We sell fittings to people who fly and drive first-person-view aircraft and cars, and they want the camera to look where they look. We need a servo pan-tilt camera gimbal that follows the pilot's head tracker.

1. Turn the camera at least 80° each way in pan, and from 50° down to 80° up in tilt, at up to 500°/s. No stabilising is needed.
2. Carry the usual mini analogue camera: 10 g, 16.8 mm square, with one screw boss above and one below, 20 mm apart. Its lens ends 23 mm ahead of its board, and its lead plugs in at the rear.
3. Let the user preset the camera's angle by hand, at least 35° up and down. The setting must hold in a hard landing.
4. Plug into two ordinary receiver channels (three ways, 2.54 mm pitch), on a 4.8 V supply that gives 2 A.
5. Fit the flat decks already in use: four M2 screws on 19.2 x 28.4 mm.
6. Weigh no more than 60 g with camera and leads.
7. Leads aside, be no wider than 50 mm when looking ahead, and reach no higher than 110 mm above the deck at any angle.
8. Survive a landing at 20 times gravity, and either axis stalling against an obstacle.
9. No lead may pull on a plug or solder joint anywhere in the travel.
10. Work outdoors in dry weather, 0 to 40 °C.
11. Either servo must be replaceable with hand tools.
12. We expect to sell 200 a year. Each should cost no more than 25 euros to make without the camera, with any tooling paid off over three years.

The designer's answer:

## What the moving head asks of a servo

The mass limit comes first. Two standard servos of about 40 g each are over 60 g by themselves. Two metal-geared micro servos weigh about 27 g and leave room for the 10 g camera. The MG90S gives 0.18 N m at stall. I allow a third of that, 0.06 N m, in steady use.

The tilting head comes to about 30 g: camera, one servo and brackets.

| Load | Tilt | Pan |
|---|---|---|
| Gravity, all 30 g taken at the camera, 33 mm from the tilt axis | 0.010 N m | none on a level deck |
| Reaching 500°/s in 0.05 s, all 30 g at 33 mm (tilt) or 40 mm (pan) | 0.006 N m | 0.008 N m |
| Landing: 30 g x 20 g = 6 N, about 15 mm from the tilt axis and up to 21 mm from the pan axis | 0.09 N m | 0.13 N m |
| Available, steady / stall | 0.06 / 0.18 N m | 0.06 / 0.18 N m |

Direct drive is enough on both axes. The servos' output bushes carry the overhung head. With the head tilted up, the pan bush sees 6 N x 35 mm = 0.21 N m of tipping moment in a landing, which needs a test.

## Where to put the second servo

| Layout | At the brief's limits | Result |
|---|---|---|
| Servo beside the camera | 31.5 mm of servo + 16.8 mm of camera = 48.3 mm, before any bracket | breaks 50 mm |
| Servo under the camera, case fixed to the yoke | to clear the ear's corner at 50° down, the camera's plate must lie about 20 mm from the axis; the lens reaches about 110 mm | no slack under 110 mm, and a longer lever |
| Servo under the camera, case tilting with it | the plate lies 6.4 mm from the axis; 44 mm wide, 97 mm high | chosen |

So the tilt servo's output is fixed to a side arm and its case tilts. The tilt axis is 48.3 mm above the deck and 5.7 mm ahead of the pan axis.

A second arm with a pivot on the servo's lid side would relieve the bearing, but adds a print, a bearing and an alignment. I keep one arm and make it strong enough.

## A yoke in three pieces

A one-piece yoke is an L whose arm also leans forward. Printed standing on one leg, the other has its layers across the bending, where PLA bears about 25 MPa instead of 45. Printed on its side, both servo seats open sideways and the arm needs support. I split it into a hub, a corner block (the angle piece) and a flat cranked arm, so that each prints in its best direction.

The joints must not rely on screw friction in plastic:

- **Hub to angle piece:** a wedge 4.8 mm wide, 12° a side, is drawn home by a screw and bonded with epoxy.
- **Angle piece to arm:** a tapered key, 4.6 x 5 x 1 mm, centres and clocks the arm. Two screws hold it.
- **Servo to print:** the spline's teeth are only 0.25 mm deep, too fine for a 0.4 mm nozzle. The nylon horn supplied with each servo is clipped short and set with epoxy in a pocket.

The arm is 4 mm thick and 6 mm wide. Its weakest section is the knee beside the horn's pocket. I estimate 21 MPa there at stall and 15 MPa in the landing, against 45. That is still to be tested.

## Clearances that set the travel

At 58° down, the corner of the holder's front lug is 26.9 mm above the deck and the pan servo's top is at 26.4 mm. The 0.5 mm between them ends the travel. Going up, the rear ear swings over the pan screw, so that screw has a 0.6 mm wafer head; a 1.5 mm head would be struck.

The angle piece's foot passes 0.4 mm over the pan servo's case. It stays 9.7 mm from the pan axis, because the servo's small pin tower reaches 9.0 mm.

## Pulses for the full travel

An ordinary channel gives pulses of 1 to 2 ms, which turn either servo only about 45° each way. 80° of pan needs about 0.6 to 2.4 ms. So each servo's plug goes into a bought pulse stretcher, whose own short lead plugs into the receiver. It makes 0.5 to 2.5 ms of the channel's pulses, twice the swing: 2 x 45° = 90° each way. Both stretchers are stuck to the deck with foam tape when the gimbal is fitted.

The tilt servo's middle stands at 12° up, so at full swing it would drive the head to 78° down, against the pan servo. The transmitter's end points for tilt are therefore set to 75% down and 85% up: 0.75 x 90° - 12° = 55.5° down, and 0.85 x 90° + 12° = 88.5° up. A slip packed with the gimbal must ask for this before the tilt servo is plugged in; it is not among the parts yet.

## Holding a camera that has no side screws

The camera's bosses are above and below, but a preset needs a cross pivot. A U-shaped spacer seats the camera, and a 2 x 12 screw replaces the camera's lower housing screw. Two M2 screws through one cheek of the cradle clamp the spacer: one at the pivot, one in an arc slot at 6.4 mm radius. The slot gives 41° each way.

Wave washers keep about 100 N on each screw as the PLA settles. The slot screw alone holds 100 N x 0.25 x 6.4 mm = 0.16 N m. The landing asks 2 N x 10 mm = 0.02 N m.

Holder and cradle are separate prints. As one piece, lugs would point down and cheeks up, with no flat face for the bed. Two dowels locate them and cyanoacrylate joins them.

## Seven prints and no moulds

Seven simple moulds at perhaps 1,500 euros each, spread over 600 gimbals, add 17.50 euros apiece. The cost aim rules them out. PLA is stiffer than PETG, which suits a one-sided arm and 0.5 mm gaps.

| Piece | Material | Process | What it asks of the shape |
|---|---|---|---|
| Base | PLA | printed on its flange | upright pillars |
| Hub | PLA | printed top down | horn pocket opens upward |
| Angle piece | PLA | printed on the arm's face | key socket 0.1 mm wider, as it prints small on the bed |
| Arm | PLA | printed on its outer face | key and pocket on top |
| Holder | PLA | printed on the cradle's face | lugs point up |
| Cradle | PLA | printed on its floor | cheeks point up |
| Spacer | PLA | printed on its floor | open top |
| Servos, horns, pulse stretchers, camera, screws, dowels, ties | various | bought | – |

Round screw holes, except the four in the base's flange, are drilled to size after printing.

## Leads that cross two axes

The pan lead leaves through a window in the base's rear pillar. The tilt and camera leads are tied to a tongue on the holder and to a fin on the base. The ties are at most about 65 mm apart, so the 95 mm loop between them never draws tight.

## Assembly and service

1. Slide the pan servo between the pillars from the side, its lead first, and drive the ear screws.
2. Set the horns in hub and arm. Fit the hub and drive the pan screw.
3. Bond the angle piece on the hub and screw on the arm. Tighten the upper screw again once the epoxy has set.
4. Join cradle and holder, add the tilt servo, and screw its output to the arm.
5. Lay the two nuts in the spacer, screw the camera in, clamp both in the cradle, plug in and tie the leads.
6. Push a pulse stretcher into each servo's plug.

To change a servo, cut the ties and undo the shaft screw; the head comes off. The pan screw is then open from above, and the yoke lifts off whole.

## Check against the brief

| Need | Verdict |
|---|---|
| 1. Travel | met by the sums above: with the pulse stretchers, pan 90° each way for 80°; with the end points set, tilt 55.5° down to 88.5° up for 50° and 80°, where the joints allow 58° and 90°. The stretchers are to be tested with the receiver |
| 1. Speed | 600°/s rated at 4.8 V; to be tested under load |
| 2. Camera | met: a 17.1 mm seat for 16.8 mm, a screw into the lower boss, and the rear socket left open |
| 3. Preset | met: 41° each way for 35°; holding to be tested |
| 4. Supply | met: 2 x 0.8 A = 1.6 A at stall, of 2 A |
| 5. Deck screws | met: four 2.4 mm holes on 19.2 x 28.4 mm |
| 6. Mass | 58 g estimated: 53 g, and 2 x 2.5 g for the pulse stretchers with their leads and plugs; only 2 g under the limit, so to be weighed, and the base lightened if it is over |
| 7. Size | met: 44 mm wide, of 50 mm; 97 mm high at the worst tilt and preset, of 110 mm |
| 8. Landing and stall | to be tested; by estimate the arm has about twice the needed strength when cool, but the pan servo only 0.18 / 0.13 = 1.4 times. The angle piece, whose layers lie across the bending, is still to be worked out |
| 9. Leads | to be tested at all four corners of travel; the loop is about 30 mm longer than the widest gap between the ties |
| 10. 0 to 40 °C | to be tested in full sun at 40 °C, since PLA softens near 55 °C; if the prints sag, they must be made of ASA |
| 11. Service | met with a screwdriver and side cutters, as described above; new ties are needed |
| 12. Cost | not shown: parts, printing and labour must be priced against 25 euros before release; prints without tooling, two identical servos and their own horns serve it, and the two pulse stretchers add to it |

Weak spots that stay open until the buyer accepts them or asks for a change:

- A hand's full force can break the arm at its knee. If users will grip it there, the arm must be thicker.
- PLA softens near 55 °C, so the gimbal must not stay in a hot car, unless the material changes.
- The angle piece's lower screw has only 3 mm of PLA to bite in and must be tightened lightly.
- Both camera screws must be slackened before the preset is changed, or the spacer may crack.
- The servos hold only while powered.
- If the tilt channel's end points are not set, the head is driven against the pan servo. A tilt stretcher with a limited output would prevent it.

design.py (build123d, millimetres) builds the pieces and their assembly, and ends with product, the parts list, where each made piece names the folder of its shop programs. Its other words: bodies: what moves as one, the first standing still; joins: how the copies of a body hold; joints: a tree, each at 0 in the pose drawn; holds_by: the pair that keeps a setting, or hand, or load; stops: copies that meet at the end of a range; couples: gears, screws, belts and cables; cables: drawn only; order: each copy with the way it comes from, and how far; show: about six seconds of the product at work; stands: false if it is held, hung or bolted down; mounted: what a wall, door or bench holds; in_place: wound, tied or threaded where it sits; yearly: how many are made in a year; spec: the ratings, loads, sizes and flows of such a product; drives: what moves each axis; tools: tool points with their payload. Part 1 of 2:

FILE: design.py
"""Pan-tilt head for an FPV camera: two MG90S servos in printed brackets."""

import math

from build123d import *


PAN = -5  # from straight ahead, anticlockwise from above
TILT = 8  # nose up from level
PAN_TRAVEL = 90  # each way
TILT_DOWN, TILT_UP = 58, 90  # from level, as the joints allow; further down the head meets the pan servo, so the transmitter's end points stop it at 55.5 down and 88.5 up

# Fits
PLAY = 0.3  # a side, round a servo case
PUSH = 0.15  # a side, round the camera and the nuts
BOND = 0.1  # line of epoxy
LEAD_IN = 0.3
EDGE = 0.4  # chamfer of printed edges

# Servo MG90S: its shaft is z, the ears' underside is z = 0, the long end points to -y
STALL_TORQUE, SERVO_SPEED = 0.18, 600  # N m and degrees a second, at 4.8 V
SERVO_L, SERVO_W, SERVO_R = 22.8, 12.2, 0.6
SERVO_AXIS = 6.1  # from the near end of the case
SERVO_MID = SERVO_AXIS - SERVO_L / 2
SERVO_DOWN, SERVO_UP, TOWER_TOP = 17.5, 6.8, 11
TOWER_D, PIN_TOWER_D, PIN_TOWER_Y = 11.8, 5.6, -6.2
COVER_SEAM_Y, COVER_SEAM_W, MARK_DEPTH = -9.5, 0.2, 0.1
EJECTOR_D, EJECTOR_PITCH, EJECTOR_Y = 2.2, 4.8, -13.9
EAR_SPAN, EAR_T, EAR_PITCH, EAR_HOLE, EAR_SLIT = 32.3, 2.5, 27.8, 2.1, 1.1  # micro servo mounting, 27.8 pitch
EAR_HOLES = [(0, SERVO_MID + side * EAR_PITCH / 2) for side in (-1, 1)]
SPLINE_D, SPLINE_ROOT, SPLINE_TEETH, SPLINE_H = 4.8, 4.3, 21, 3  # micro servo spline, 21T
SPLINE_TOP = TOWER_TOP + SPLINE_H
SPLINE_TAP_DEPTH = 5.5
LID_H = 5.2
LID_TOP = LID_H - SERVO_DOWN
LABEL_L, LABEL_H, LABEL_T, LABEL_DROP = 21.2, 10.6, 0.1, 0.4

# Horn: the single-arm nylon horn that comes with each servo, its arm clipped short with side cutters
HORN_D, HORN_T, HORN_WEB, HORN_EDGE = 7, 1.5, 0.9, 0.5
HORN_GAP = 0.5  # over the servo's tower
HORN_H = SPLINE_H - HORN_GAP + HORN_WEB
HORN_ARM_W, HORN_TAPER = 5.3, 4  # width at the axis, degrees a side
HORN_HOLE_D, HORN_FIRST_HOLE, HORN_HOLE_PITCH = 1, 5, 2
TILT_HORN_REACH = 8.5  # the pan horn ends flush with the hub

# Inside the servo
CASE_WALL = 0.8
CASE_LIP = 0.5
POST_D, POST_INSET = 2.2, 1.2  # corner posts for the case screws
POSTS = [(i * (SERVO_W / 2 - POST_INSET), SERVO_MID + j * (SERVO_L / 2 - POST_INSET)) for i in (-1, 1) for j in (-1, 1)]
CASE_SCREW_D, CASE_SCREW_PITCH, CASE_SCREW_L, CASE_SCREW_HEAD, CASE_SCREW_SINK = 1, 0.4, 20, 1.7, 1
GEAR_CENTRES = 5.7  # output to gear pin, and gear pin to motor
PIN_Y, MOTOR_Y = -GEAR_CENTRES, -2 * GEAR_CENTRES
STAGES = [(0.2, 10, 47), (0.2, 10, 47), (0.2, 11, 46), (0.3, 9, 29)]  # module, pinion, wheel: 298 to 1 in all
STAGE_Z = [(0.9, 1.9), (2.3, 3.5), (3.9, 5.4), (5.8, 8.1)]  # underside and top of each wheel
PROFILE_SHIFT, BACKLASH, PRESSURE_ANGLE = 0.4, 0.03, 20
RUN = 0.05  # play of a gear on its pin, and along it
PIN_D, PIN_FOOT, PIN_TOP = 1, -1.5, 10.3
BUSH_D, BUSH_BORE, BUSH_Z, BUSH_L = 6, 5, 8.5, 2
STOP_D, STOP_R, STOP_H, STOP_ANGLE = 0.6, 3.5, 1.2, 100  # the output's stop pin, and its travel each way
MOTOR_D, MOTOR_FLATS, MOTOR_L, MOTOR_SHAFT, MOTOR_NOSE = 10, 8, 12, 1, 4
POT_D, POT_FLATS, POT_H, POT_JOURNAL, POT_SHAFT, POT_KEY = 9, 8.2, 4, 1.5, 1.2, 1.8
POT_PINS = [(x, 1.5) for x in (-2.5, 0, 2.5)]
TERMINAL_D = 0.5
BOARD_Z, BOARD_T = -14.2, 0.8
BOARD_TOP = BOARD_Z + BOARD_T
CHIPS = [(0, -3, 5, 4, 1.5), (-3.9, -2, 1.6, 3, 1.1), (3.9, -2, 1.6, 3, 1.1), (0, -6.2, 3.2, 1.6, 1.6)]  # x, y, size: controller, two half bridges, capacitor
WIRE_D, WIRE_PITCH = 1, 1.05
LEAD_Z = BOARD_TOP + WIRE_D / 2

# Screws
TAPPER_D, TAPPER_PITCH, PILOT, TAPPER_CLEAR = 2, 0.6, 1.6, 2.3  # thread-forming screws for plastics
EAR_SCREW_L, EAR_FLANGE_D, EAR_FLANGE_T, EAR_HEAD_D, EAR_HEAD_H = 7, 4.8, 0.5, 3.8, 1.6
SHAFT_SCREW_D, SHAFT_SCREW_PITCH, SHAFT_SCREW_L, SHAFT_SCREW_CLEAR = 2.5, 0.45, 8, 2.7
SHAFT_HEAD_D, SHAFT_HEAD_H = 4.8, 1.5
PAN_SCREW_L, PAN_HEAD_H = 6, 0.6  # a wafer head, over which the tilt servo's ear swings
BLACK_HEAD_D, BLACK_HEAD_H = 4, 1.4
HUB_SCREW_L, FOOT_SCREW_L = 12, 7
CAMERA_SCREW_D, CAMERA_SCREW_L, CAMERA_HEAD_D, CAMERA_HEAD_H = 2, 6, 4, 1.6  # ISO 7045 M2
WASHER_D, WASHER_BORE, WASHER_T = 6, 2.2, 0.8  # wide enough to bridge the slot
WAVE_D, WAVE_H = 5, 0.5  # wave washer DIN 137 M2 as fitted, 0.9 high when free: it presses with 100 N and follows the PLA as it settles
NUT_FLATS, NUT_H = 4, 1.6  # ISO 4032 M2: it fills its pocket, so that the screw finds it with the wave washer free
DOWEL_D, DOWEL_L = 2, 3

# Zip ties: each draws both moving leads against a printed neck
TIE_W, TIE_T, TIE_HEAD = 2.5, 1, (5, 4.7, 3.6)
TIE_WAY = TIE_W + 1  # notch or eye that keeps the tie in its place
NECK_W, NECK_T = 3.4, 1.4
BUNDLE_H = NECK_T + 2 * WIRE_D

# Base: its origin is on the pan axis, at the deck
BASE_W, BASE_L, BASE_T, BASE_R = 24.6, 34, 2, 3
BASE_HOLE, BASE_HOLES_X, BASE_HOLES_Y = 2.4, 19.2, 28.4  # for M2
PILLAR_W, PILLAR_H = 12, 17.6
RECESS = 0.4  # under the servo, so that it hangs by its ears
PAN_EAR_Z = BASE_T + PILLAR_H
SERVO_GAP = SERVO_L + 2 * PLAY
PILOT_DEPTH = 6
WINDOW_W, WINDOW_H = 4, 9  # passes the servo's plug on edge
LEAD_WAY = 1.6  # the lead lies in it while the servo slides in from the side
FIN_H, EYE_Z, EYE_L = 16, 12, TIE_T + 1  # fin behind the rear pillar, with an eye for the lower tie
BASE_REAR = SERVO_MID + BASE_L / 2

# Hub, angle piece and arm: x and y from the pan axis, z from the hub's underside
HUB_Z = PAN_EAR_Z + TOWER_TOP + HORN_GAP  # from the deck
HUB_ROOF = 1  # over the horn
HUB_H = HORN_H + HUB_ROOF
HUB_W, HUB_BAND, HUB_BACK, HUB_END, HUB_CORNER = 10.8, 1.6, -6.5, 8.3, 1
ANGLE_W, ANGLE_TOP, ANGLE_BEVEL = 7.6, 6.2, 1.3  # the hub's top is as wide
HUB_SCREW_Z, FOOT_SCREW_Z, FOOT_Z = 2.5, -1.8, -4.3  # the foot passes over the pan servo's case
TENON_W, TENON_END, TENON_TAPER, TENON_BEVEL = 4.8, 10.5, 12, 0.8  # a wedge without play: it carries both servos' torque from the angle piece to the hub
DRAW = 0.2  # left at the end of each taper, so that its flanks bear
FLANGE_T, CAP_START, TOE_R, STEP_R = 2.5, 2.7, 1.6, 1.2
FOOT_PAD_W, FOOT_GRIP = 6.6, 3  # thread length for the lower screw: pad and tip swing past the pan servo's pin tower
ARM_X, ARM_T, ARM_W, ARM_BOSS_D = 12.7, 4, 6, 9.2
KNEE_FRONT_Z, KNEE_BACK_Z, KNEE_R = 6, 9.3, 2
KEY_W, KEY_L, KEY_H, KEY_R, KEY_TAPER = 4.6, 5, 1, 0.6, 12  # tapered all round: it centres and clocks the arm on the angle piece
KEY_EASE = 0.1  # the key's socket prints at least this much narrower than drawn, and the arm must still come down on its face
TILT_Y, TILT_Z = -5.7, 17.2
TILT_EAR_X = -0.8
TILT_HORN_Z = TILT_EAR_X + TOWER_TOP + HORN_GAP - ARM_X  # the horn's underside, from the arm's inner face
TILT_HORN_ANGLE = math.degrees(math.atan2(TILT_Z - (KNEE_FRONT_Z + KNEE_BACK_Z) / 2, TILT_Y))  # its arm lies along the crank

# Holder: its origin is on the tilt axis, under the servo's ears
PLATE_X, PLATE_Y = -0.4, -10.6  # middle of the plate and of the cradle on it
PLATE_Z, PLATE_T = SERVO_W / 2 + PLAY, NECK_T
SEAM_Z = PLATE_Z + PLATE_T
LUG_T, LUG_L, LUG_BLEND, LUG_CORNER = 2.6, 4.8, 1.5, 0.6
SWELL_H, SWELL_FOOT, SWELL_TOP = 2.1, 8, 2.4  # thickens each lug round its screw
TAIL_W, TAIL_CORNER = 12.8, 1.2  # the plate's tail carries the rear lug
TONGUE_X, TONGUE_Y, TONGUE_TIP = -22, 10.5, 1.4  # the upper tie's neck on the tail, and what stands beyond it

# Cradle: its origin is the middle of its underside
CRADLE_W, CRADLE_L, CRADLE_H, CRADLE_R = 27.4, 18.2, 24.2, 1.3
FLOOR_T, CHEEK_T, CHEEK_R = 1.8, 2.4, 7.5
PIVOT_Z, PIVOT_D = 12.2, 2.3
SLOT_R, SLOT_W, SLOT_ANGLE = 6.4, 2.5, 50
PRESET = SLOT_ANGLE - math.degrees(math.asin(CAMERA_SCREW_D / 2 / SLOT_R))  # each way
DOWELS, DOWEL_HOLE = [(-7, 5.5), (7, 5.5)], 2.1  # locate the cradle on the holder

# Camera: the lens looks along z, the sensor board's face is z = 0, y is up
CAMERA_W, CAMERA_WALL = 16.8, 1.2
CAMERA_FRONT, CAMERA_BOARD_T, CAMERA_BACK, CAMERA_BACK_R = 7.7, 1.6, 4, 0.8
CAMERA_BOSS_D, CAMERA_BOSS_PITCH, CAMERA_BOSS_BACK = 4.2, 20, 3
CAMERA_BOSSES = [(0, side * CAMERA_BOSS_PITCH / 2) for side in (-1, 1)]
HOUSING_SCREW_L, HOUSING_HEAD_D, HOUSING_HEAD_H = 10, 3.2, 1.2
TUBE_D, TUBE_L, TUBE_BLEND, TUBE_RIB_W, TUBE_RIB_H = 14.2, 6.2, 1.2, 3, 0.8
TUBE_END = CAMERA_FRONT + TUBE_L
RING_D, RING_L, RING_RIBS, RING_RIB_D, RING_EDGE = 13.4, 3, 24, 1.3, 0.5
LENS_THREAD, LENS_PITCH, LENS_REAR = 12, 0.5, 6.5  # S-mount, M12 x 0.5
LENS_D, LENS_HEAD_L, LENS_FRONT, LENS_EDGE = 13.6, 4, 22.7, 0.2
LENS_NECK = LENS_FRONT - LENS_HEAD_L
HOOD_D, HOOD_STEP, HOOD_DEPTH, PUPIL_D = 9.6, 0.5, 1.8, 2.4
GLASS_D, GLASS_T, GLASS_SAG, GLASS_COUNT, GLASS_PITCH = 7, 2, 0.7, 3, 5.2
SENSOR_W, SENSOR_H = 7, 1.2
SOCKET_W, SOCKET_H, SOCKET_L, SOCKET_Y, SOCKET_WALL = 5.6, 3.2, 4, -3.5, 0.5  # three ways, 1.25 pitch
CAMERA_PLUG_L, CAMERA_PLUG_PITCH, CAMERA_PLUG_GRIP = 5, 1.25, 0.02
CAMERA_Y, CAMERA_Z = -0.5, 6  # the board's face and the lens axis, from the pivot

# Spacer: a U that seats the camera and fills the cradle's width. Its origin is the pivot, on the far cheek; x runs across, y to the rear
SPACER_PLAY = 0.2  # to the near cheek
SPACER_W = CRADLE_W - 2 * CHEEK_T - SPACER_PLAY
SPACER_T = (SPACER_W - CAMERA_W) / 2 - PUSH
SPACER_FRONT, SPACER_UP, SPACER_R = -3.8, 10.4, 1
FINGER_ROOT, FINGER_TIP = 5.8, 3.3  # the near side
BRIDGE_T, BRIDGE_DOWN, BRIDGE_UP = 1.6, -6.4, 0.4  # behind the camera, under its socket
FLOOR_BEVEL = 2.8  # under the front of the camera's seat
BRIDGE_Y = CAMERA_Y + CAMERA_BOARD_T + CAMERA_BACK
SPACER_SCREW_Z = CAMERA_Z - CAMERA_BOSS_PITCH / 2  # it takes the place of the camera's lower housing screw
NUT_FLOOR = 1  # clamped between nut and cheek
CLAMP_Z = (0, SLOT_R)  # both screws are slackened by a turn to set the camera's angle

# Plugs for the receiver: three ways, 2.54 pitch
PLUG_W, PLUG_L, PLUG_T, PLUG_PITCH, PLUG_WAY, PLUG_KEY = 7.9, 14, 2.6, 2.54, 1.1, 0.6

# Pulse stretchers: each goes into a servo's plug, and its own lead, drawn short, ends in a plug for the receiver
STRETCHER_L, STRETCHER_T, STRETCHER_PIN, STRETCHER_LEAD = 15, 5, 0.64, 6


def polar(radius, degrees):
    return radius * math.cos(math.radians(degrees)), radius * math.sin(math.radians(degrees))


def spline_outline():
    """The servo's output spline, and the horn's socket."""
    tooth = ((SPLINE_ROOT, -0.4), (SPLINE_D, -0.1), (SPLINE_D, 0.1), (SPLINE_ROOT, 0.4))
    with BuildSketch(mode=Mode.PRIVATE) as outline:
        Polygon(*[polar(d / 2, (k + part) * 360 / SPLINE_TEETH) for k in range(SPLINE_TEETH) for d, part in tooth], align=None)
    return outline.sketch


def horn_outline(reach, play=0):
    """Hub and arm of a horn; the arm points to -x."""
    root = HORN_ARM_W / 2 + play
    tip = root - reach * math.tan(math.radians(HORN_TAPER))
    with BuildSketch(mode=Mode.PRIVATE) as outline:
        Circle(HORN_D / 2 + play)
        Polygon((0, -root), (0, root), (-reach - play, tip), (-reach - play, -tip), align=None)
    return outline.sketch


def horn_pocket(reach):
    """The room for a horn and its epoxy, from the horn's underside to its top."""
    with BuildPart(mode=Mode.PRIVATE) as pocket:
        extrude(horn_outline(reach, BOND), HORN_H)
        chamfer(pocket.edges().group_by(Axis.Z)[-1], HORN_EDGE)
    return pocket.part


# Printed pieces


def make_base():
    with BuildPart() as base:
        with BuildSketch():
            with Locations((0, SERVO_MID)):
                RectangleRounded(BASE_W, BASE_L, BASE_R)
                with GridLocations(BASE_HOLES_X, BASE_HOLES_Y, 2, 2):
                    Circle(BASE_HOLE / 2, mode=Mode.SUBTRACT)
        extrude(amount=BASE_T)
        chamfer(base.faces().sort_by(Axis.Z)[0].outer_wire().edges(), LEAD_IN)
        pillar_l = (BASE_L - SERVO_GAP) / 2
        with BuildSketch(Plane.XY.offset(BASE_T)):
            with Locations((0, SERVO_MID)), GridLocations(0, SERVO_GAP + pillar_l, 1, 2):
                Rectangle(PILLAR_W, pillar_l)
        extrude(amount=PILLAR_H)
        chamfer(base.edges().filter_by(Axis.X).group_by(Axis.Z)[-1].sort_by(Axis.Y)[1:3], LEAD_IN)
        with Locations((0, SERVO_MID, BASE_T)):
            Box(PILLAR_W, SERVO_GAP, RECESS, align=(Align.CENTER, Align.CENTER, Align.MAX), mode=Mode.SUBTRACT)
        with Locations(Plane.XY.offset(PAN_EAR_Z)), Locations(*EAR_HOLES):
            CounterSinkHole(PILOT / 2, PILOT / 2 + LEAD_IN, PILOT_DEPTH, 90)
        with BuildSketch(Plane.XZ):  # way for the pan servo's lead
            with Locations((0, BASE_T)):
                window = Rectangle(WINDOW_W, WINDOW_H, align=(Align.CENTER, Align.MIN))
            chamfer(window.vertices().group_by(Axis.Y)[-1], WINDOW_W / 4)
        extrude(amount=-BASE_L, mode=Mode.SUBTRACT)
        with BuildSketch(Plane.YZ):
            with Locations((SERVO_MID + SERVO_GAP / 2, BASE_T)):
                Polygon((0, 0), (LEAD_WAY, 0), (LEAD_WAY, WINDOW_H - LEAD_WAY), (0, WINDOW_H), align=None)
        extrude(amount=-PILLAR_W / 2, mode=Mode.SUBTRACT)
        with BuildSketch(Plane.YZ.offset(-PILLAR_W / 2)) as fin:
            with Locations((BASE_REAR - LEAD_IN, 0)):
                Rectangle(LEAD_IN + EYE_L + NECK_W, FIN_H, align=Align.MIN)
            chamfer(fin.vertices().group_by(Axis.X)[-1], EDGE)
            with Locations((BASE_REAR + EYE_L / 2, EYE_Z)):
                Rectangle(EYE_L, TIE_WAY, mode=Mode.SUBTRACT)
        extrude(amount=NECK_T)
    return base.part


def tenon(end, bottom):
    """The hub's wedge, and the room for it; its lower edges are bevelled, to leave a gusset in the mortise."""
    tip = TENON_W / 2 - (end - HUB_END) * math.tan(math.radians(TENON_TAPER))
    with BuildPart(mode=Mode.PRIVATE) as wedge:
        with BuildSketch(Plane.XY.offset(bottom)):
            Polygon((HUB_END, -TENON_W / 2), (end, -tip), (end, tip), (HUB_END, TENON_W / 2), align=None)
        extrude(amount=HUB_H - bottom)
        chamfer(wedge.edges().group_by(Axis.Z)[0].sort_by(Axis.X)[1:3], TENON_BEVEL)
    return wedge.part


def make_hub():
    with BuildPart() as hub:
        with BuildSketch():
            with Locations(((HUB_END + HUB_BACK) / 2, 0)):
                RectangleRounded(HUB_END - HUB_BACK, HUB_W, HUB_CORNER)
        extrude(amount=HUB_H)
        with BuildSketch(Plane.YZ):
            half = [(HUB_W / 2, 0), (HUB_W / 2, HUB_BAND), (ANGLE_W / 2, HUB_H)]
            Polygon(*half, *[(-y, z) for y, z in reversed(half)], align=None)
        extrude(amount=HUB_END, both=True, mode=Mode.INTERSECT)
        add(tenon(TENON_END, 0))
        chamfer(hub.edges().group_by(Axis.X)[-1], LEAD_IN)
        add(horn_pocket(HORN_EDGE - HUB_BACK), mode=Mode.SUBTRACT)
        chamfer([e for e in hub.edges(Select.LAST).group_by(Axis.Z)[0] if abs(e.center().Y) < HORN_D / 2 and HUB_BACK < e.center().X < HORN_D], LEAD_IN)
        Hole(SHAFT_SCREW_CLEAR / 2)
        with Locations(Plane.YZ.offset(TENON_END)), Locations((0, HUB_SCREW_Z)):
            CounterSinkHole(PILOT / 2, PILOT / 2 + LEAD_IN, TENON_END, 90)
    return hub.part


def make_angle_piece():
    """Its cap lies on the hub's top, and the upper screw draws its mortise onto the tenon's flanks."""
    flange, pad, shoulder = ARM_X - FLANGE_T, ARM_X - FOOT_GRIP, HUB_END + DRAW
    with BuildPart() as angle:
        with BuildSketch(Plane.XZ) as side:  # steps for the hub and for the servo's towers
            Polygon((flange, FOOT_Z), (ARM_X, FOOT_Z), (ARM_X, ANGLE_TOP), (CAP_START, ANGLE_TOP), (CAP_START, HUB_H), (shoulder, HUB_H), (shoulder, -BOND), (flange, -BOND), align=None)
            chamfer(side.vertices().group_by(Axis.X)[0], LEAD_IN)
            fillet(side.vertices().group_by(Axis.Y)[1].sort_by(Axis.X)[-1], STEP_R)
        extrude(amount=ANGLE_W / 2, both=True)
        with BuildSketch(Plane.XY.offset(FOOT_Z)):  # lengthens the lower screw's thread, and ties the mortise's walls together
            Polygon((pad, -FOOT_PAD_W / 2), (flange, -ANGLE_W / 2), (flange, ANGLE_W / 2), (pad, FOOT_PAD_W / 2), align=None)
        extrude(amount=-BOND - FOOT_Z)
        with BuildSketch(Plane.YZ) as end:
            with Locations((0, FOOT_Z)):
                Rectangle(ANGLE_W, ANGLE_TOP - FOOT_Z, align=(Align.CENTER, Align.MIN))
            chamfer(end.vertices().group_by(Axis.Y)[-1], ANGLE_BEVEL)
            fillet(end.vertices().group_by(Axis.Y)[0], TOE_R)
        extrude(amount=ARM_X, mode=Mode.INTERSECT)
        chamfer(angle.edges().group_by(Axis.X)[-1], LEAD_IN)
        add(tenon(TENON_END + DRAW, -BOND), mode=Mode.SUBTRACT)
        with Locations((pad, 0, 0)):  # the mortise's floor ends square at the pad
            Box(pad - shoulder, TENON_W - TENON_BEVEL, HUB_H, align=(Align.MAX, Align.CENTER, Align.CENTER), mode=Mode.SUBTRACT)
        with BuildSketch(Plane.YZ.offset(ARM_X)):
            with Locations((0, HUB_SCREW_Z)):
                RectangleRounded(KEY_W + KEY_EASE, KEY_L + KEY_EASE, KEY_R)
        extrude(amount=-KEY_H - DRAW, taper=KEY_TAPER, mode=Mode.SUBTRACT)
        chamfer(angle.faces().sort_by(Axis.X)[-1].inner_wires()[0].edges(), LEAD_IN)
        with Locations(Plane.YZ.offset(ARM_X)):
            with Locations((0, HUB_SCREW_Z)):
                Hole(TAPPER_CLEAR / 2, ARM_X - TENON_END)
            with Locations((0, FOOT_SCREW_Z)):
                CounterSinkHole(PILOT / 2, PILOT / 2 + LEAD_IN, FOOT_GRIP, 90)
    return angle.part


ARM_HOLES = [(-TILT_Y, z - TILT_Z) for z in (HUB_SCREW_Z, FOOT_SCREW_Z)]
TILT_HORN = Pos(0, 0, TILT_HORN_Z) * Rot(0, 0, TILT_HORN_ANGLE)  # in the arm


def make_arm():
    """Its origin is on the tilt axis, in the face toward the servo; y is up."""
    def tangent(knee, side):
        """Where the straight edge from a knee meets the boss."""
        return polar(ARM_BOSS_D / 2, math.degrees(math.atan2(knee[1], knee[0]) + side * math.acos(ARM_BOSS_D / 2 / math.hypot(*knee))))

    front, back = (-TILT_Y - ARM_W / 2, KNEE_FRONT_Z - TILT_Z), (-TILT_Y + ARM_W / 2, KNEE_BACK_Z - TILT_Z)
    toe = FOOT_Z - TILT_Z
    heel = toe + ARM_W / 2
    with BuildPart() as arm:
        with BuildSketch():
            with BuildLine():
                FilletPolyline((back[0], heel), back, tangent(back, 1), radius=KNEE_R)
                ThreePointArc(tangent(back, 1), (0, ARM_BOSS_D / 2), tangent(front, -1))
                FilletPolyline(tangent(front, -1), front, (front[0], heel), radius=KNEE_R)
                ThreePointArc((front[0], heel), (-TILT_Y, toe), (back[0], heel))
            make_face()
        extrude(amount=ARM_T, dir=(0, 0, 1))
        chamfer(arm.edges().group_by(Axis.Z)[-1], EDGE)
        add(TILT_HORN * horn_pocket(TILT_HORN_REACH), mode=Mode.SUBTRACT)
        chamfer(arm.faces().sort_by(Axis.Z)[0].inner_wires()[0].edges(), LEAD_IN)
        with BuildSketch():
            with Locations(ARM_HOLES[0]):
                RectangleRounded(KEY_W, KEY_L, KEY_R)
        extrude(amount=-KEY_H, taper=KEY_TAPER)
        Hole(SHAFT_SCREW_CLEAR / 2)
        with Locations(*ARM_HOLES):
            Hole(TAPPER_CLEAR / 2)
    return arm.part


def make_holder():
    front_lug, rear_lug = SERVO_MID - SERVO_GAP / 2 - LUG_L, SERVO_MID + SERVO_GAP / 2
    plate_front, plate_rear = PLATE_Y - CRADLE_L / 2, PLATE_Y + CRADLE_L / 2
    with BuildPart() as holder:
        with BuildSketch(Plane.XY.offset(PLATE_Z)) as plate:
            with Locations((PLATE_X, PLATE_Y)):
                RectangleRounded(CRADLE_W, CRADLE_L, CRADLE_R)
            with Locations((-LUG_T, front_lug)):
                Rectangle(LUG_T, LUG_L, align=Align.MIN)
            fillet([v for v in plate.vertices() if math.isclose(v.Y, plate_front) and abs(v.X) < LUG_L], LUG_BLEND)
            tongue_front, tongue_rear, tongue_end = TONGUE_Y - NECK_W / 2 - TIE_T, TONGUE_Y + NECK_W / 2 + TIE_T, TONGUE_X - TIE_WAY / 2 - TONGUE_TIP
            Polygon((-TAIL_W, plate_rear), (0, plate_rear), (0, rear_lug + LUG_L), (-LUG_T, rear_lug + LUG_L), (-SERVO_DOWN, tongue_rear),
                    (tongue_end, tongue_rear), (tongue_end, tongue_front), (-SERVO_DOWN, tongue_front), align=None)
            chamfer(plate.vertices().group_by(Axis.X)[0], EDGE)
            with Locations((TONGUE_X, TONGUE_Y)), GridLocations(0, NECK_W + 2 * TIE_T, 1, 2):
                RectangleRounded(TIE_WAY, 2 * TIE_T, EDGE, mode=Mode.SUBTRACT)
        extrude(amount=PLATE_T)
        for start in (front_lug, rear_lug):
            with BuildSketch(Plane.XZ.offset(-start)) as lug:
                swell = [(-LUG_T, SWELL_FOOT / 2), (-LUG_T - SWELL_H, SWELL_TOP / 2)]
                Polygon((0, -SERVO_W / 2), (0, PLATE_Z), (-LUG_T, PLATE_Z), *swell, *[(x, -z) for x, z in reversed(swell)], (-LUG_T, -SERVO_W / 2), align=None)
                fillet([v for v in lug.vertices() if abs(v.Y) < SERVO_W / 2 - EDGE], LUG_BLEND)
            extrude(amount=-LUG_L)
        tips = holder.edges().filter_by(Axis.X).group_by(Axis.Z)[0].sort_by(Axis.Y)
        chamfer(tips[1:3], EDGE)
        tips = holder.edges().filter_by(Axis.X).group_by(Axis.Z)[0].sort_by(Axis.Y)
        chamfer(tips[0], LUG_CORNER)  # clears the pan servo as the head tilts down
        chamfer(holder.edges().filter_by(Axis.X).group_by(Axis.Z)[0].sort_by(Axis.Y)[-1], TAIL_CORNER)  # clears the hub as it tilts up
        with Locations(Plane.YZ), Locations(*[(y, 0) for _, y in EAR_HOLES]):
            CounterSinkHole(PILOT / 2, PILOT / 2 + LEAD_IN, LUG_T + SWELL_H, 90)
        with Locations((PLATE_X, PLATE_Y, SEAM_Z)), Locations(*DOWELS):
            CounterSinkHole(DOWEL_HOLE / 2, DOWEL_HOLE / 2 + LEAD_IN, PLATE_T, 90)
    return holder.part


def make_cradle():
    with BuildPart() as cradle:
        with BuildSketch(Plane.YZ) as cheek:
            Rectangle(CRADLE_L, CRADLE_H, align=(Align.CENTER, Align.MIN))
            fillet(cheek.vertices().group_by(Axis.Y)[-1], CHEEK_R)
        extrude(amount=CRADLE_W / 2, both=True)
        fillet([e for side in cradle.faces().filter_by(Axis.X) for e in side.edges().sort_by(Axis.Z)[1:]], CRADLE_R)
        chamfer(cradle.edges().group_by(Axis.Z)[0], LEAD_IN)
        with Locations((0, 0, FLOOR_T)):
            Box(CRADLE_W - 2 * CHEEK_T, CRADLE_L, CRADLE_H, align=(Align.CENTER, Align.CENTER, Align.MIN), mode=Mode.SUBTRACT)
        inner = cradle.faces().filter_by(Axis.X).sort_by(Axis.X)[1:3]
        chamfer([e for side in inner for e in side.edges().sort_by(Axis.Z)[1:]], LEAD_IN)
        with BuildSketch(Plane.YZ.shift_origin((0, 0, PIVOT_Z))):
            Circle(SLOT_R + SLOT_W / 2)
            Circle(SLOT_R - SLOT_W / 2, mode=Mode.SUBTRACT)
            Polygon((0, 0), polar(3 * SLOT_R, 90 - SLOT_ANGLE), polar(3 * SLOT_R, 90 + SLOT_ANGLE), align=None, mode=Mode.INTERSECT)
            Circle(PIVOT_D / 2)
        extrude(amount=CRADLE_W, both=True, mode=Mode.SUBTRACT)
        with Locations(Plane.XY.reverse()), Locations(*[(x, -y) for x, y in DOWELS]):
            CounterSinkHole(DOWEL_HOLE / 2, DOWEL_HOLE / 2 + LEAD_IN, FLOOR_T, 90)
    return cradle.part


def make_spacer():
    """The camera slides in from the front, stands on the floor, and is screwed against the bridge."""
    seat, boss_back = CAMERA_Z - CAMERA_W / 2, CAMERA_Y + CAMERA_BOARD_T + CAMERA_BOSS_BACK
    behind = (Align.CENTER, Align.MAX, Align.MIN)
    with BuildPart() as spacer:
        with BuildSketch(Plane.YZ) as floor:
            with Locations((SPACER_FRONT, BRIDGE_DOWN)):
                Rectangle(BRIDGE_Y + BRIDGE_T - SPACER_FRONT, BRIDGE_UP - BRIDGE_DOWN, align=Align.MIN)
            chamfer(floor.vertices().group_by(Axis.Y)[0].sort_by(Axis.X)[0], FLOOR_BEVEL)
        extrude(amount=SPACER_W)
        chamfer(spacer.edges().group_by(Axis.Z)[0].sort_by(Axis.Y)[1:], LEAD_IN)
        for x, root, tip in ((0, -2 * SPACER_FRONT, -2 * SPACER_FRONT), (SPACER_W - SPACER_T, FINGER_ROOT, FINGER_TIP)):
            with BuildSketch(Plane.YZ.offset(x)) as side:
                with Locations((SPACER_FRONT, 0)):
                    Polygon((0, BRIDGE_UP), (root, BRIDGE_UP), (tip, SPACER_UP), (0, SPACER_UP), align=None)
                fillet(side.vertices().group_by(Axis.Y)[-1], SPACER_R)
            extrude(amount=SPACER_T)
        with Locations((SPACER_W / 2, BRIDGE_Y, seat)):
            Box(SPACER_W - 2 * SPACER_T, CAMERA_W, CAMERA_W, align=behind, mode=Mode.SUBTRACT)
        with Locations((SPACER_W / 2, boss_back, BRIDGE_DOWN)):
            Box(CAMERA_BOSS_D + 2 * PUSH, CAMERA_W, CAMERA_W, align=behind, mode=Mode.SUBTRACT)
        mouth = spacer.faces().sort_by(Axis.Y)[:2].edges()
        chamfer([e for e in mouth if math.isclose(abs(e.center().X - SPACER_W / 2), SPACER_W / 2 - SPACER_T) or math.isclose(e.center().Z, seat)], LEAD_IN)
        with Locations((SPACER_W / 2, BRIDGE_Y, SPACER_SCREW_Z)):
            Cylinder(TAPPER_CLEAR / 2, 4 * BRIDGE_T, rotation=(90, 0, 0), mode=Mode.SUBTRACT)
            Box(TAPPER_CLEAR, CAMERA_W, CAMERA_W, align=behind, mode=Mode.SUBTRACT)
        with BuildSketch(Plane.YZ.offset(NUT_FLOOR)):  # the camera's side shuts the nuts in
            with Locations(*[(0, z) for z in CLAMP_Z]):
                RegularPolygon(NUT_FLATS / 2 + PUSH, 6, major_radius=False)
        extrude(amount=SPACER_T - NUT_FLOOR, mode=Mode.SUBTRACT)
        with Locations(Plane.YZ.offset(NUT_FLOOR)), Locations(*[(0, z) for z in CLAMP_Z]):
            Hole(PIVOT_D / 2, NUT_FLOOR)
    return spacer.part


# The servo, bought whole


def case_outline(inset=0):
    with BuildSketch(mode=Mode.PRIVATE) as outline:
        with Locations((0, SERVO_MID)):
            RectangleRounded(SERVO_W - 2 * inset, SERVO_L - 2 * inset, SERVO_R)
        if inset:
            with Locations(*POSTS):
                Circle(POST_D / 2 + inset - CASE_WALL, mode=Mode.SUBTRACT)
    return outline.sketch


def flatted(diameter, flats):
    with BuildSketch(mode=Mode.PRIVATE) as outline:
        Circle(diameter / 2)
        Rectangle(diameter, flats, mode=Mode.INTERSECT)
    return outline.sketch


def teeth(stage, wheel, toward):
    """Involute outline of a stage's wheel or pinion. A wheel has a gap, a pinion a tooth, in the direction of its mate."""
    module, count = STAGES[stage][0], STAGES[stage][2 if wheel else 1]
    shift, pressure = -PROFILE_SHIFT if wheel else PROFILE_SHIFT, math.radians(PRESSURE_ANGLE)
    pitch = module * count / 2
    base, root, tip = pitch * math.cos(pressure), pitch + module * (shift - 1.25), pitch + module * (shift + 0.9)

    def half_width(radius):
        roll = math.acos(min(base / radius, 1))
        at_pitch = (module * (math.pi / 2 + 2 * shift * math.tan(pressure)) - BACKLASH) / (2 * pitch)
        return math.degrees(at_pitch + math.tan(pressure) - pressure - math.tan(roll) + roll)

    flank, step = (root, (root + tip) / 2, tip), 360 / count
    with BuildSketch(mode=Mode.PRIVATE) as outline:
        edges = []
        for k in range(count):
            middle = toward + step * (k + 0.5 * wheel)
            up = [polar(r, middle - half_width(r)) for r in flank]
            down = [polar(r, middle + half_width(r)) for r in reversed(flank)]
            following = polar(root, middle + step - half_width(root))
            edges += [Edge.make_three_point_arc(*up), Edge.make_line(up[-1], down[0]), Edge.make_three_point_arc(*down), Edge.make_line(down[-1], following)]
        make_face(edges)
    return outline.sketch


def make_servo_gear_cover():
    with BuildPart() as cover:
        extrude(case_outline(), SERVO_UP)
        with BuildSketch():
            with Locations((0, SERVO_MID)):
                RectangleRounded(SERVO_W, EAR_SPAN, SERVO_R / 2)
            with Locations(*EAR_HOLES):
                Circle(EAR_HOLE / 2, mode=Mode.SUBTRACT)
            with Locations((0, SERVO_MID)), GridLocations(0, EAR_SPAN, 1, 2):
                Rectangle(EAR_SLIT, EAR_SPAN - EAR_PITCH, mode=Mode.SUBTRACT)
        extrude(amount=EAR_T)
        with BuildSketch(Plane.XY.offset(SERVO_UP)):
            Circle(TOWER_D / 2)
            with Locations((0, PIN_TOWER_Y)):
                Circle(PIN_TOWER_D / 2)
        extrude(amount=TOWER_TOP - SERVO_UP)
        fillet(cover.edges().group_by(Axis.Z)[-1], EDGE)
        with BuildSketch(Plane.XY.offset(SERVO_UP)):  # the mould's seam and ejector marks
            with Locations((0, COVER_SEAM_Y)):
                Rectangle(SERVO_W, COVER_SEAM_W)
            with Locations((0, EJECTOR_Y)), GridLocations(EJECTOR_PITCH, 0, 2, 1):
                Circle(EJECTOR_D / 2)
        extrude(amount=-MARK_DEPTH, mode=Mode.SUBTRACT)
        extrude(case_outline(CASE_WALL), SERVO_UP - CASE_WALL, mode=Mode.SUBTRACT)
        with BuildSketch():
            Circle(TOWER_D / 2 - CASE_WALL)
            with Locations((0, PIN_Y)):
                Circle(PIN_TOWER_D / 2 - CASE_WALL + 2 * RUN)
        extrude(amount=BUSH_Z, mode=Mode.SUBTRACT)
        with BuildSketch(Plane.XY.offset(BUSH_Z)):  # groove for the stop pin
            SlotArc(Edge.make_circle(STOP_R, start_angle=90 - STOP_ANGLE, end_angle=90 + STOP_ANGLE), STOP_D + 2 * RUN)
        extrude(amount=STOP_H, mode=Mode.SUBTRACT)
        with Locations(Plane.XY.reverse()):
            CounterBoreHole(BUSH_BORE / 2 + 2 * RUN, BUSH_D / 2, BUSH_Z + BUSH_L, TOWER_TOP)
        with Locations((0, PIN_Y)):
            Cylinder(PIN_D / 2, 2 * PIN_TOP, mode=Mode.SUBTRACT)
        with Locations(*POSTS):
            Cylinder(0.4 * CASE_SCREW_D, 2 * (SERVO_UP - CASE_WALL), mode=Mode.SUBTRACT)
    return cover.part


def make_servo_case():
    with BuildPart() as case:
        extrude(case_outline(), LID_TOP)
        for z, way in ((0, 1), (LID_TOP, -1)):  # lips that centre the gear cover and the lid
            with BuildSketch(Plane.XY.offset(z)):
                add(case_outline(CASE_WALL + RUN))
                with Locations((0, SERVO_MID)):
                    Rectangle(SERVO_W - 2 * (CASE_WALL + CASE_LIP), SERVO_L, mode=Mode.SUBTRACT)
            extrude(amount=way * CASE_LIP)
        with BuildSketch(Plane.XY.offset(-CASE_WALL - POT_H)):
            add(case_outline(CASE_WALL + CASE_LIP))
        extrude(amount=-SERVO_DOWN, mode=Mode.SUBTRACT)
        with BuildSketch(Plane.XY.offset(-CASE_WALL)):
            add(flatted(POT_D, POT_FLATS))
            with Locations((0, MOTOR_Y)):
                add(flatted(MOTOR_D, MOTOR_FLATS))
        extrude(amount=-SERVO_DOWN, mode=Mode.SUBTRACT)
        with Locations((0, PIN_Y)):
            Cylinder(PIN_D, STAGE_Z[0][0] - RUN, align=(Align.CENTER, Align.CENTER, Align.MIN))
            Hole(PIN_D / 2, -PIN_FOOT)
        with Locations((0, MOTOR_Y)):
            Hole(MOTOR_NOSE / 2, CASE_WALL)
        Hole(POT_JOURNAL / 2 + RUN, CASE_WALL)
        with Locations(*POSTS):
            Hole(CASE_SCREW_D / 2 + RUN)
    return case.part


def make_servo_lid():
    with BuildPart() as lid:
        with BuildSketch(Plane.XY.offset(-SERVO_DOWN)):
            add(case_outline())
        extrude(amount=LID_H)
        chamfer(lid.edges().group_by(Axis.Z)[0], LEAD_IN)
        for inset, floor in ((CASE_WALL, BOARD_Z), (CASE_WALL + CASE_LIP, CASE_WALL - SERVO_DOWN)):  # the step carries the board
            with BuildSketch(Plane.XY.offset(floor)):
                add(case_outline(inset))
            extrude(amount=LID_H, mode=Mode.SUBTRACT)
        with Locations((0, SERVO_AXIS, BOARD_TOP - 2 * RUN)):  # notch for the lead
            Box(3 * WIRE_PITCH + PLAY, 3 * CASE_WALL, LID_H, align=(Align.CENTER, Align.CENTER, Align.MIN), mode=Mode.SUBTRACT)
        with Locations(*[Location((x, y, -SERVO_DOWN), (180, 0, 0)) for x, y in POSTS]):
            CounterBoreHole(CASE_SCREW_D / 2 + RUN, CASE_SCREW_HEAD / 2 + RUN, CASE_SCREW_SINK)
    return lid.part


def make_servo_label():
    with BuildPart() as label:
        with BuildSketch(Plane.YZ.offset(SERVO_W / 2)):
            with Locations((SERVO_MID, -LABEL_DROP - LABEL_H / 2)):
                Rectangle(LABEL_L, LABEL_H)
        extrude(amount=LABEL_T)
    return label.part


def make_servo_motor():
    """Flat-sided brushed motor, standing on the board by its two terminals."""
    with BuildPart() as motor:
        with BuildSketch(Plane.XY.offset(-CASE_WALL)):
            add(flatted(MOTOR_D, MOTOR_FLATS))
        extrude(amount=-MOTOR_L)
        Cylinder(MOTOR_NOSE / 2, CASE_WALL, align=(Align.CENTER, Align.CENTER, Align.MAX))
        Hole(MOTOR_SHAFT / 2 + RUN / 2, MOTOR_L)
        with BuildSketch(Plane.XY.offset(BOARD_TOP)):
            with GridLocations(MOTOR_FLATS - 1, 0, 2, 1):
                Rectangle(TERMINAL_D, 3 * TERMINAL_D)
        extrude(amount=-CASE_WALL - MOTOR_L - BOARD_TOP)
    return motor.part


def make_servo_pinion():
    """The motor's shaft with its pinion."""
    low, high = STAGE_Z[0]
    with BuildPart() as pinion:
        with BuildSketch(Plane.XY.offset(high + PLAY)):
            add(teeth(0, False, 90))
        extrude(amount=low - high - 2 * PLAY)
        with Locations((0, 0, RUN - MOTOR_L)):
            Cylinder(MOTOR_SHAFT / 2, MOTOR_L + low, align=(Align.CENTER, Align.CENTER, Align.MIN))
    return pinion.part


def compound_gear(stage, wheel_toward, pinion_toward, bore, top):
    """The wheel of one stage, with the next stage's pinion on it."""
    low, high = STAGE_Z[stage]
    with BuildPart() as gear:
        with BuildSketch(Plane.XY.offset(low)):
            add(teeth(stage, True, wheel_toward))
        extrude(amount=high - low)
        with BuildSketch(Plane.XY.offset(high)):
            add(teeth(stage + 1, False, pinion_toward))
        extrude(amount=top - RUN - high)
        Hole(bore / 2 + RUN / 2)
    return gear.part


def make_servo_first_gear():
    return compound_gear(0, -90, 90, PIN_D, STAGE_Z[2][0])


def make_servo_second_gear():
    return compound_gear(1, -90, -90, POT_SHAFT, STAGE_Z[3][0])


def make_servo_third_gear():
    return compound_gear(2, 90, 90, PIN_D, BUSH_Z)


def make_servo_output():
    low, high = STAGE_Z[3]
    with BuildPart() as output:
        with BuildSketch(Plane.XY.offset(low)):
            add(teeth(3, True, -90))
        extrude(amount=high - low)
        with Locations((0, 0, high)):
            Cylinder(BUSH_D / 2 - RUN, BUSH_Z - RUN - high, align=(Align.CENTER, Align.CENTER, Align.MIN))
            Cylinder(BUSH_BORE / 2 - RUN / 2, TOWER_TOP - high, align=(Align.CENTER, Align.CENTER, Align.MIN))
        with Locations((0, STOP_R, high)):
            Cylinder(STOP_D / 2, STOP_H, align=(Align.CENTER, Align.CENTER, Align.MIN))
        with BuildSketch(Plane.XY.offset(TOWER_TOP)):
            add(spline_outline())
        extrude(amount=SPLINE_H)
        with BuildSketch(Plane.XY.offset(low)):  # keyed bore for the potentiometer
            add(flatted(POT_SHAFT, POT_SHAFT - PLAY))
        extrude(amount=POT_KEY, mode=Mode.SUBTRACT)
        with Locations((0, 0, SPLINE_TOP)):
            Hole(SHAFT_SCREW_D / 2, SPLINE_TAP_DEPTH)
    return output.part


def make_servo_gear_pin():
    with BuildPart() as pin:
        with Locations((0, 0, PIN_FOOT)):
            Cylinder(PIN_D / 2, PIN_TOP - PIN_FOOT, align=(Align.CENTER, Align.CENTER, Align.MIN))
    return pin.part


def make_servo_bush():
    with BuildPart() as bush:
        with BuildSketch(Plane.XY.offset(BUSH_Z)):
            Circle(BUSH_D / 2)
            Circle(BUSH_BORE / 2, mode=Mode.SUBTRACT)
        extrude(amount=BUSH_L)
    return bush.part


def make_servo_potentiometer():
    """5 kilohm carbon track, with three legs down to the board."""
    with BuildPart() as pot:
        with BuildSketch(Plane.XY.offset(-CASE_WALL)):
            add(flatted(POT_D, POT_FLATS))
        extrude(amount=-POT_H)
        Hole(POT_JOURNAL / 2 + RUN / 2, POT_H)
        with BuildSketch(Plane.XY.offset(BOARD_TOP)):
            with Locations(*POT_PINS):
                Circle(TERMINAL_D / 2)
        extrude(amount=-CASE_WALL - POT_H - BOARD_TOP)
    return pot.part


def make_servo_wiper_shaft():
    """The potentiometer's shaft: the second gear runs on it, and its flats key into the output."""
    shoulder, key = STAGE_Z[1][0] - RUN, STAGE_Z[3][0]
    with BuildPart() as shaft:
        with Locations((0, 0, shoulder)):
            Cylinder(POT_JOURNAL / 2, shoulder + POT_H - RUN, align=(Align.CENTER, Align.CENTER, Align.MAX))
            Cylinder(POT_SHAFT / 2, key - shoulder, align=(Align.CENTER, Align.CENTER, Align.MIN))
        with BuildSketch(Plane.XY.offset(key)):
            add(flatted(POT_SHAFT, POT_SHAFT - PLAY))
        extrude(amount=POT_KEY - RUN)
    return shaft.part


def make_servo_board():
    with BuildPart() as board:
        with BuildSketch(Plane.XY.offset(BOARD_Z)):
            add(case_outline(CASE_WALL + RUN))
        extrude(amount=BOARD_T)
        for x, y, *size in CHIPS:
            with Locations((x, y, BOARD_TOP)):
                Box(*size, align=(Align.CENTER, Align.CENTER, Align.MIN))
    return board.part


def horn(reach):
    """Its underside is z = 0; the web between its socket and its top lies on the end of the servo's shaft."""
    with BuildPart() as body:
        with BuildSketch(Plane.XY.offset(HORN_H)):
            add(horn_outline(reach))
        extrude(amount=-HORN_T)
        chamfer(body.edges().group_by(Axis.Z)[-1], HORN_EDGE)
        Cylinder(HORN_D / 2, HORN_H - HORN_T, align=(Align.CENTER, Align.CENTER, Align.MIN))
        extrude(spline_outline(), HORN_H - HORN_WEB, mode=Mode.SUBTRACT)
        with Locations(Plane.XY.reverse()):
            CounterSinkHole(SHAFT_SCREW_CLEAR / 2, (SPLINE_D + LEAD_IN) / 2, HORN_H, 90)
        with Locations(*[(-x, 0) for x in range(HORN_FIRST_HOLE, math.ceil(reach - HORN_HOLE_D), HORN_HOLE_PITCH)]):
            Hole(HORN_HOLE_D / 2)
    return body.part


def make_pan_horn():
    return horn(-HUB_BACK)


def make_tilt_horn():
    return horn(TILT_HORN_REACH)


# The camera, bought whole


def camera_outline():
    with BuildSketch(mode=Mode.PRIVATE) as outline:
        Rectangle(CAMERA_W, CAMERA_W)
        SlotCenterToCenter(CAMERA_BOSS_PITCH, CAMERA_BOSS_D, rotation=90)
    return outline.sketch


def make_camera_housing():
    with BuildPart() as housing:
        extrude(camera_outline(), CAMERA_FRONT)
        with Locations((0, 0, CAMERA_FRONT)):
            Cylinder(TUBE_D / 2, TUBE_L, align=(Align.CENTER, Align.CENTER, Align.MIN))
        fillet(housing.edges(Select.LAST).filter_by(lambda e: e.geom_type == GeomType.CIRCLE and e.radius > LENS_THREAD / 2).sort_by(Axis.Z)[0], TUBE_BLEND)
        with BuildSketch(Plane.XY.offset(CAMERA_FRONT)):
            RectangleRounded(TUBE_D + 2 * TUBE_RIB_H, TUBE_RIB_W, EDGE)
        extrude(amount=TUBE_L)
        with BuildSketch():
            Rectangle(CAMERA_W - 2 * CAMERA_WALL, CAMERA_W - 2 * CAMERA_WALL)
        extrude(amount=CAMERA_FRONT - CAMERA_WALL, mode=Mode.SUBTRACT)
        Hole(LENS_THREAD / 2)
        with Locations(*CAMERA_BOSSES):
            Hole(PILOT / 2)
    return housing.part


def make_camera_board():
    with BuildPart() as board:
        extrude(camera_outline(), -CAMERA_BOARD_T)
        with Locations(*CAMERA_BOSSES):
            Hole(TAPPER_CLEAR / 2)
    return board.part


def make_camera_sensor():
    with BuildPart() as sensor:
        Box(SENSOR_W, SENSOR_W, SENSOR_H, align=(Align.CENTER, Align.CENTER, Align.MIN))
    return sensor.part


def make_camera_socket():
    with BuildPart() as socket:
        with Locations((0, SOCKET_Y, -CAMERA_BOARD_T)):
            Box(SOCKET_W, SOCKET_H, SOCKET_L, align=(Align.CENTER, Align.CENTER, Align.MAX))
        with BuildSketch(Plane.XY.offset(-CAMERA_BOARD_T - SOCKET_WALL)):
            add(camera_plug_outline())
        extrude(amount=-SOCKET_L, mode=Mode.SUBTRACT)
    return socket.part


def camera_plug_outline(grip=0):
    """Two corners are cut off, so that the plug goes in one way only."""
    with BuildSketch(mode=Mode.PRIVATE) as outline:
        with Locations((0, SOCKET_Y)):
            Rectangle(SOCKET_W - 2 * (SOCKET_WALL - grip), SOCKET_H - 2 * (SOCKET_WALL - grip))
        chamfer(outline.vertices().group_by(Axis.Y)[-1], SOCKET_WALL)
    return outline.sketch


def make_camera_plug():
    with BuildPart() as plug:
        with BuildSketch(Plane.XY.offset(-CAMERA_BOARD_T - SOCKET_WALL)):
            add(camera_plug_outline(CAMERA_PLUG_GRIP))
        extrude(amount=-CAMERA_PLUG_L)
        with Locations((0, SOCKET_Y, -CAMERA_BOARD_T - SOCKET_WALL - CAMERA_PLUG_L)), GridLocations(CAMERA_PLUG_PITCH, 0, 3, 1):
            Cylinder(PLUG_WAY / 2, CAMERA_PLUG_L, mode=Mode.SUBTRACT)
    return plug.part


def make_camera_cover():
    with BuildPart() as cover:
        with BuildSketch(Plane.XY.offset(-CAMERA_BOARD_T)):
            Rectangle(CAMERA_W, CAMERA_W)
        extrude(amount=-CAMERA_BACK)
        fillet(cover.edges().filter_by(Axis.X).group_by(Axis.Z)[0], CAMERA_BACK_R)
        with BuildSketch(Plane.XY.offset(-CAMERA_BOARD_T)):
            SlotCenterToCenter(CAMERA_BOSS_PITCH, CAMERA_BOSS_D, rotation=90)
        extrude(amount=-CAMERA_BOSS_BACK)
        with BuildSketch(Plane.XY.offset(-CAMERA_BOARD_T)):
            Rectangle(CAMERA_W - 2 * CAMERA_WALL, CAMERA_W - 2 * CAMERA_WALL)
        extrude(amount=CAMERA_WALL - CAMERA_BACK, mode=Mode.SUBTRACT)
        with Locations((0, SOCKET_Y)):
            Box(SOCKET_W + PLAY, SOCKET_H + PLAY, CAMERA_W, mode=Mode.SUBTRACT)
        with Locations(*CAMERA_BOSSES):
            Hole(TAPPER_CLEAR / 2)
    return cover.part


def make_camera_lock_ring():
    with BuildPart() as ring:
        with BuildSketch(Plane.XY.offset(TUBE_END)):
            Circle(RING_D / 2)
            with PolarLocations(RING_D / 2 - RUN, RING_RIBS):
                Circle(RING_RIB_D / 2)
            Circle(LENS_THREAD / 2, mode=Mode.SUBTRACT)
        extrude(amount=RING_L)
        with BuildSketch(Plane.XZ):  # the ribs run out at the front
            with Locations(((RING_D + RING_RIB_D) / 2, TUBE_END + RING_L)):
                Polygon((0, 0), (-RING_EDGE, 0), (0, -RING_EDGE), align=None)
        revolve(axis=Axis.Z, mode=Mode.SUBTRACT)
    return ring.part


GLASS_FRONT = LENS_FRONT - HOOD_DEPTH - GLASS_SAG / 2  # rim of the first element

def make_camera_lens():
    bore = GLASS_D / 2 + RUN / 2
    with BuildPart() as lens:
        with BuildSketch(Plane.XZ) as section:
            Polygon((bore, LENS_REAR), (LENS_THREAD / 2, LENS_REAR), (LENS_THREAD / 2, LENS_NECK), (LENS_D / 2, LENS_NECK), (LENS_D / 2, LENS_FRONT),
                    (HOOD_D / 2, LENS_FRONT), (HOOD_D / 2, LENS_FRONT - HOOD_STEP), (PUPIL_D / 2, GLASS_FRONT + GLASS_SAG), (bore, GLASS_FRONT + GLASS_SAG), align=None)
            chamfer(section.vertices().group_by(Axis.X)[-1], LENS_EDGE)
        revolve(axis=Axis.Z)
    return lens.part


def make_camera_glass():
    """One element of the lens; the rim of its front face is z = 0."""
    with BuildPart() as glass:
        with BuildSketch(Plane.XZ):
            with BuildLine():
                Polyline((0, GLASS_SAG), (0, -GLASS_T), (GLASS_D / 2, -GLASS_T), (GLASS_D / 2, 0))
                TangentArc((0, GLASS_SAG), (GLASS_D / 2, 0), tangent=(1, 0))
            make_face()
        revolve(axis=Axis.Z)
    return glass.part


# Fasteners and plugs


def cross_head_screw(d, length, head_d, head_h, flange=None, pointed=False):
    """The face under the head is z = 0, and the shank points to -z."""
    point, rim = d / 4 if pointed else d / 10, 0.4 * head_h
    with BuildPart() as screw:
        with BuildSketch(Plane.XZ):
            with BuildLine():
                Polyline((0.3 * head_d, head_h), (0, head_h), (0, -length), (d / 2 - point, -length), (d / 2, point - length), (d / 2, 0), (head_d / 2, 0), (head_d / 2, rim))
                SagittaArc((head_d / 2, rim), (0.3 * head_d, head_h), -0.2 * min(0.2 * head_d, head_h - rim))
            make_face()
            if flange:
                Rectangle(flange[0] / 2, flange[1], align=Align.MIN)
        revolve(axis=Axis.Z)
        for plane in (Plane.XZ, Plane.YZ):
            with BuildSketch(plane):
                Polygon((-0.28 * head_d, head_h), (-0.15 * d, 0.2 * head_h), (0.15 * d, 0.2 * head_h), (0.28 * head_d, head_h), align=None)
            extrude(amount=0.12 * d, both=True, mode=Mode.SUBTRACT)
    return screw.part


def make_ear_screw():
    return cross_head_screw(TAPPER_D, EAR_SCREW_L, EAR_HEAD_D, EAR_HEAD_H, (EAR_FLANGE_D, EAR_FLANGE_T), pointed=True)


def make_shaft_screw():
    return cross_head_screw(SHAFT_SCREW_D, SHAFT_SCREW_L, SHAFT_HEAD_D, SHAFT_HEAD_H)


def make_pan_screw():
    return cross_head_screw(SHAFT_SCREW_D, PAN_SCREW_L, SHAFT_HEAD_D, PAN_HEAD_H)


def make_hub_screw():
    return cross_head_screw(TAPPER_D, HUB_SCREW_L, BLACK_HEAD_D, BLACK_HEAD_H, pointed=True)


def make_foot_screw():
    """Blunt, so that its thread bears to the end of the pad"""
    return cross_head_screw(TAPPER_D, FOOT_SCREW_L, BLACK_HEAD_D, BLACK_HEAD_H)


def make_spacer_screw():
    return make_hub_screw()


def make_camera_screw():
    return cross_head_screw(CAMERA_SCREW_D, CAMERA_SCREW_L, CAMERA_HEAD_D, CAMERA_HEAD_H)


def make_camera_housing_screw():
    return cross_head_screw(TAPPER_D, HOUSING_SCREW_L, HOUSING_HEAD_D, HOUSING_HEAD_H, pointed=True)


def make_servo_case_screw():
    return cross_head_screw(CASE_SCREW_D, CASE_SCREW_L, CASE_SCREW_HEAD, 0.8 * CASE_SCREW_SINK)


def plain_ring(outside, height):
    with BuildPart() as washer:
        Cylinder(outside / 2, height, align=(Align.CENTER, Align.CENTER, Align.MIN))
        Hole(WASHER_BORE / 2)
    return washer.part


def make_washer():
    return plain_ring(WASHER_D, WASHER_T)


def make_wave_washer():
    return plain_ring(WAVE_D, WAVE_H)


def make_nut():
    with BuildPart() as nut:
        with BuildSketch():
            RegularPolygon(NUT_FLATS / 2, 6, major_radius=False)
        extrude(amount=NUT_H)
        Hole(CAMERA_SCREW_D / 2)
    return nut.part


def make_cable_tie():
    """Drawn shut, with its tail cut off; the leads run through it along y."""
    with BuildPart() as tie:
        with Locations((0, 0, BUNDLE_H / 2)):
            Box(*TIE_HEAD, align=(Align.CENTER, Align.CENTER, Align.MIN))
        fillet(tie.edges().filter_by(Axis.Z), TIE_T)
        with BuildSketch(Plane.XZ):
            RectangleRounded(NECK_W + 2 * TIE_T, BUNDLE_H + 2 * TIE_T, TIE_T)
            Rectangle(NECK_W, BUNDLE_H, mode=Mode.SUBTRACT)
        extrude(amount=TIE_W / 2, both=True)
    return tie.part


def make_dowel():
    with BuildPart() as dowel:
        Cylinder(DOWEL_D / 2, DOWEL_L, align=(Align.CENTER, Align.CENTER, Align.MIN))
        chamfer(dowel.edges().filter_by(GeomType.CIRCLE), DOWEL_D / 10)
    return dowel.part


def make_receiver_plug():
    """The wires enter at y = 0, and the contacts open toward +y."""
    with BuildPart() as plug:
        Box(PLUG_W, PLUG_L, PLUG_T, align=(Align.CENTER, Align.MIN, Align.CENTER))
        chamfer(plug.edges().filter_by(Axis.Y).group_by(Axis.Z)[-1], PLUG_KEY)  # keys it in the receiver
        for y in (0, PLUG_L):
            with Locations((0, y, 0)), GridLocations(PLUG_PITCH, 0, 3, 1):
                Box(PLUG_WAY, PLUG_L / 2, PLUG_WAY, mode=Mode.SUBTRACT)
    return plug.part


def make_pulse_stretcher():
    """A small board in a shrunk sleeve: its pins point to -y, into the servo's plug, and its wires leave at the far end."""
    with BuildPart() as stretcher:
        with Locations((0, 0, PLUG_T / 2)):
            Box(PLUG_W, STRETCHER_L, STRETCHER_T, align=(Align.CENTER, Align.MIN, Align.MAX))
        fillet(stretcher.edges().filter_by(Axis.Y), EDGE)
        with GridLocations(PLUG_PITCH, 0, 3, 1):
            Box(STRETCHER_PIN, 2 * PLUG_L / 5, STRETCHER_PIN)
        with Locations((0, STRETCHER_L, 0)), GridLocations(PLUG_PITCH, 0, 3, 1):
            Box(PLUG_WAY, PLUG_L / 2, PLUG_WAY, mode=Mode.SUBTRACT)
    return stretcher.part


# Where the links and the bought units stand
YOKE = Pos(0, 0, HUB_Z) * Rot(0, 0, PAN)
ARM = YOKE * Pos(ARM_X, TILT_Y, TILT_Z) * Plane.YZ.location
HEAD = YOKE * Pos(TILT_EAR_X, TILT_Y, TILT_Z) * Rot(-TILT, 0, 0)
CRADLE = HEAD * Pos(PLATE_X, PLATE_Y, SEAM_Z)
PAN_SERVO = Pos(0, 0, PAN_EAR_Z)
TILT_SERVO = HEAD * Rot(0, 90, 0)
SERVOS = (PAN_SERVO, TILT_SERVO)
OUTPUT_ANGLES = (PAN, TILT + 90 + TILT_HORN_ANGLE - 13 * 360 / SPLINE_TEETH)  # from each servo's centre; the horn goes on the tooth that centres the tilt's travel
FAR_CHEEK = CRADLE * Pos(CHEEK_T - CRADLE_W / 2, 0, PIVOT_Z)  # the pivot, on the inner face
CAMERA = FAR_CHEEK * Pos(SPACER_W / 2, CAMERA_Y, CAMERA_Z) * Rot(90, 0, 0)
NUTS = [FAR_CHEEK * Pos(NUT_FLOOR, 0, z) * Plane.YZ.location for z in CLAMP_Z]
CLAMPS = [FAR_CHEEK * Pos(-CHEEK_T, 0, z) * Rot(0, -90, 0) for z in CLAMP_Z]
HEAD_TIE = HEAD * Pos(TONGUE_X, TONGUE_Y, PLATE_Z + PLATE_T / 2) * Rot(0, 0, 90)
BASE_TIE = Plane((NECK_T - BUNDLE_H / 2 - PILLAR_W / 2, BASE_REAR + EYE_L + NECK_W / 2, EYE_Z), x_dir=(0, 1, 0), z_dir=(-1, 0, 0)).location
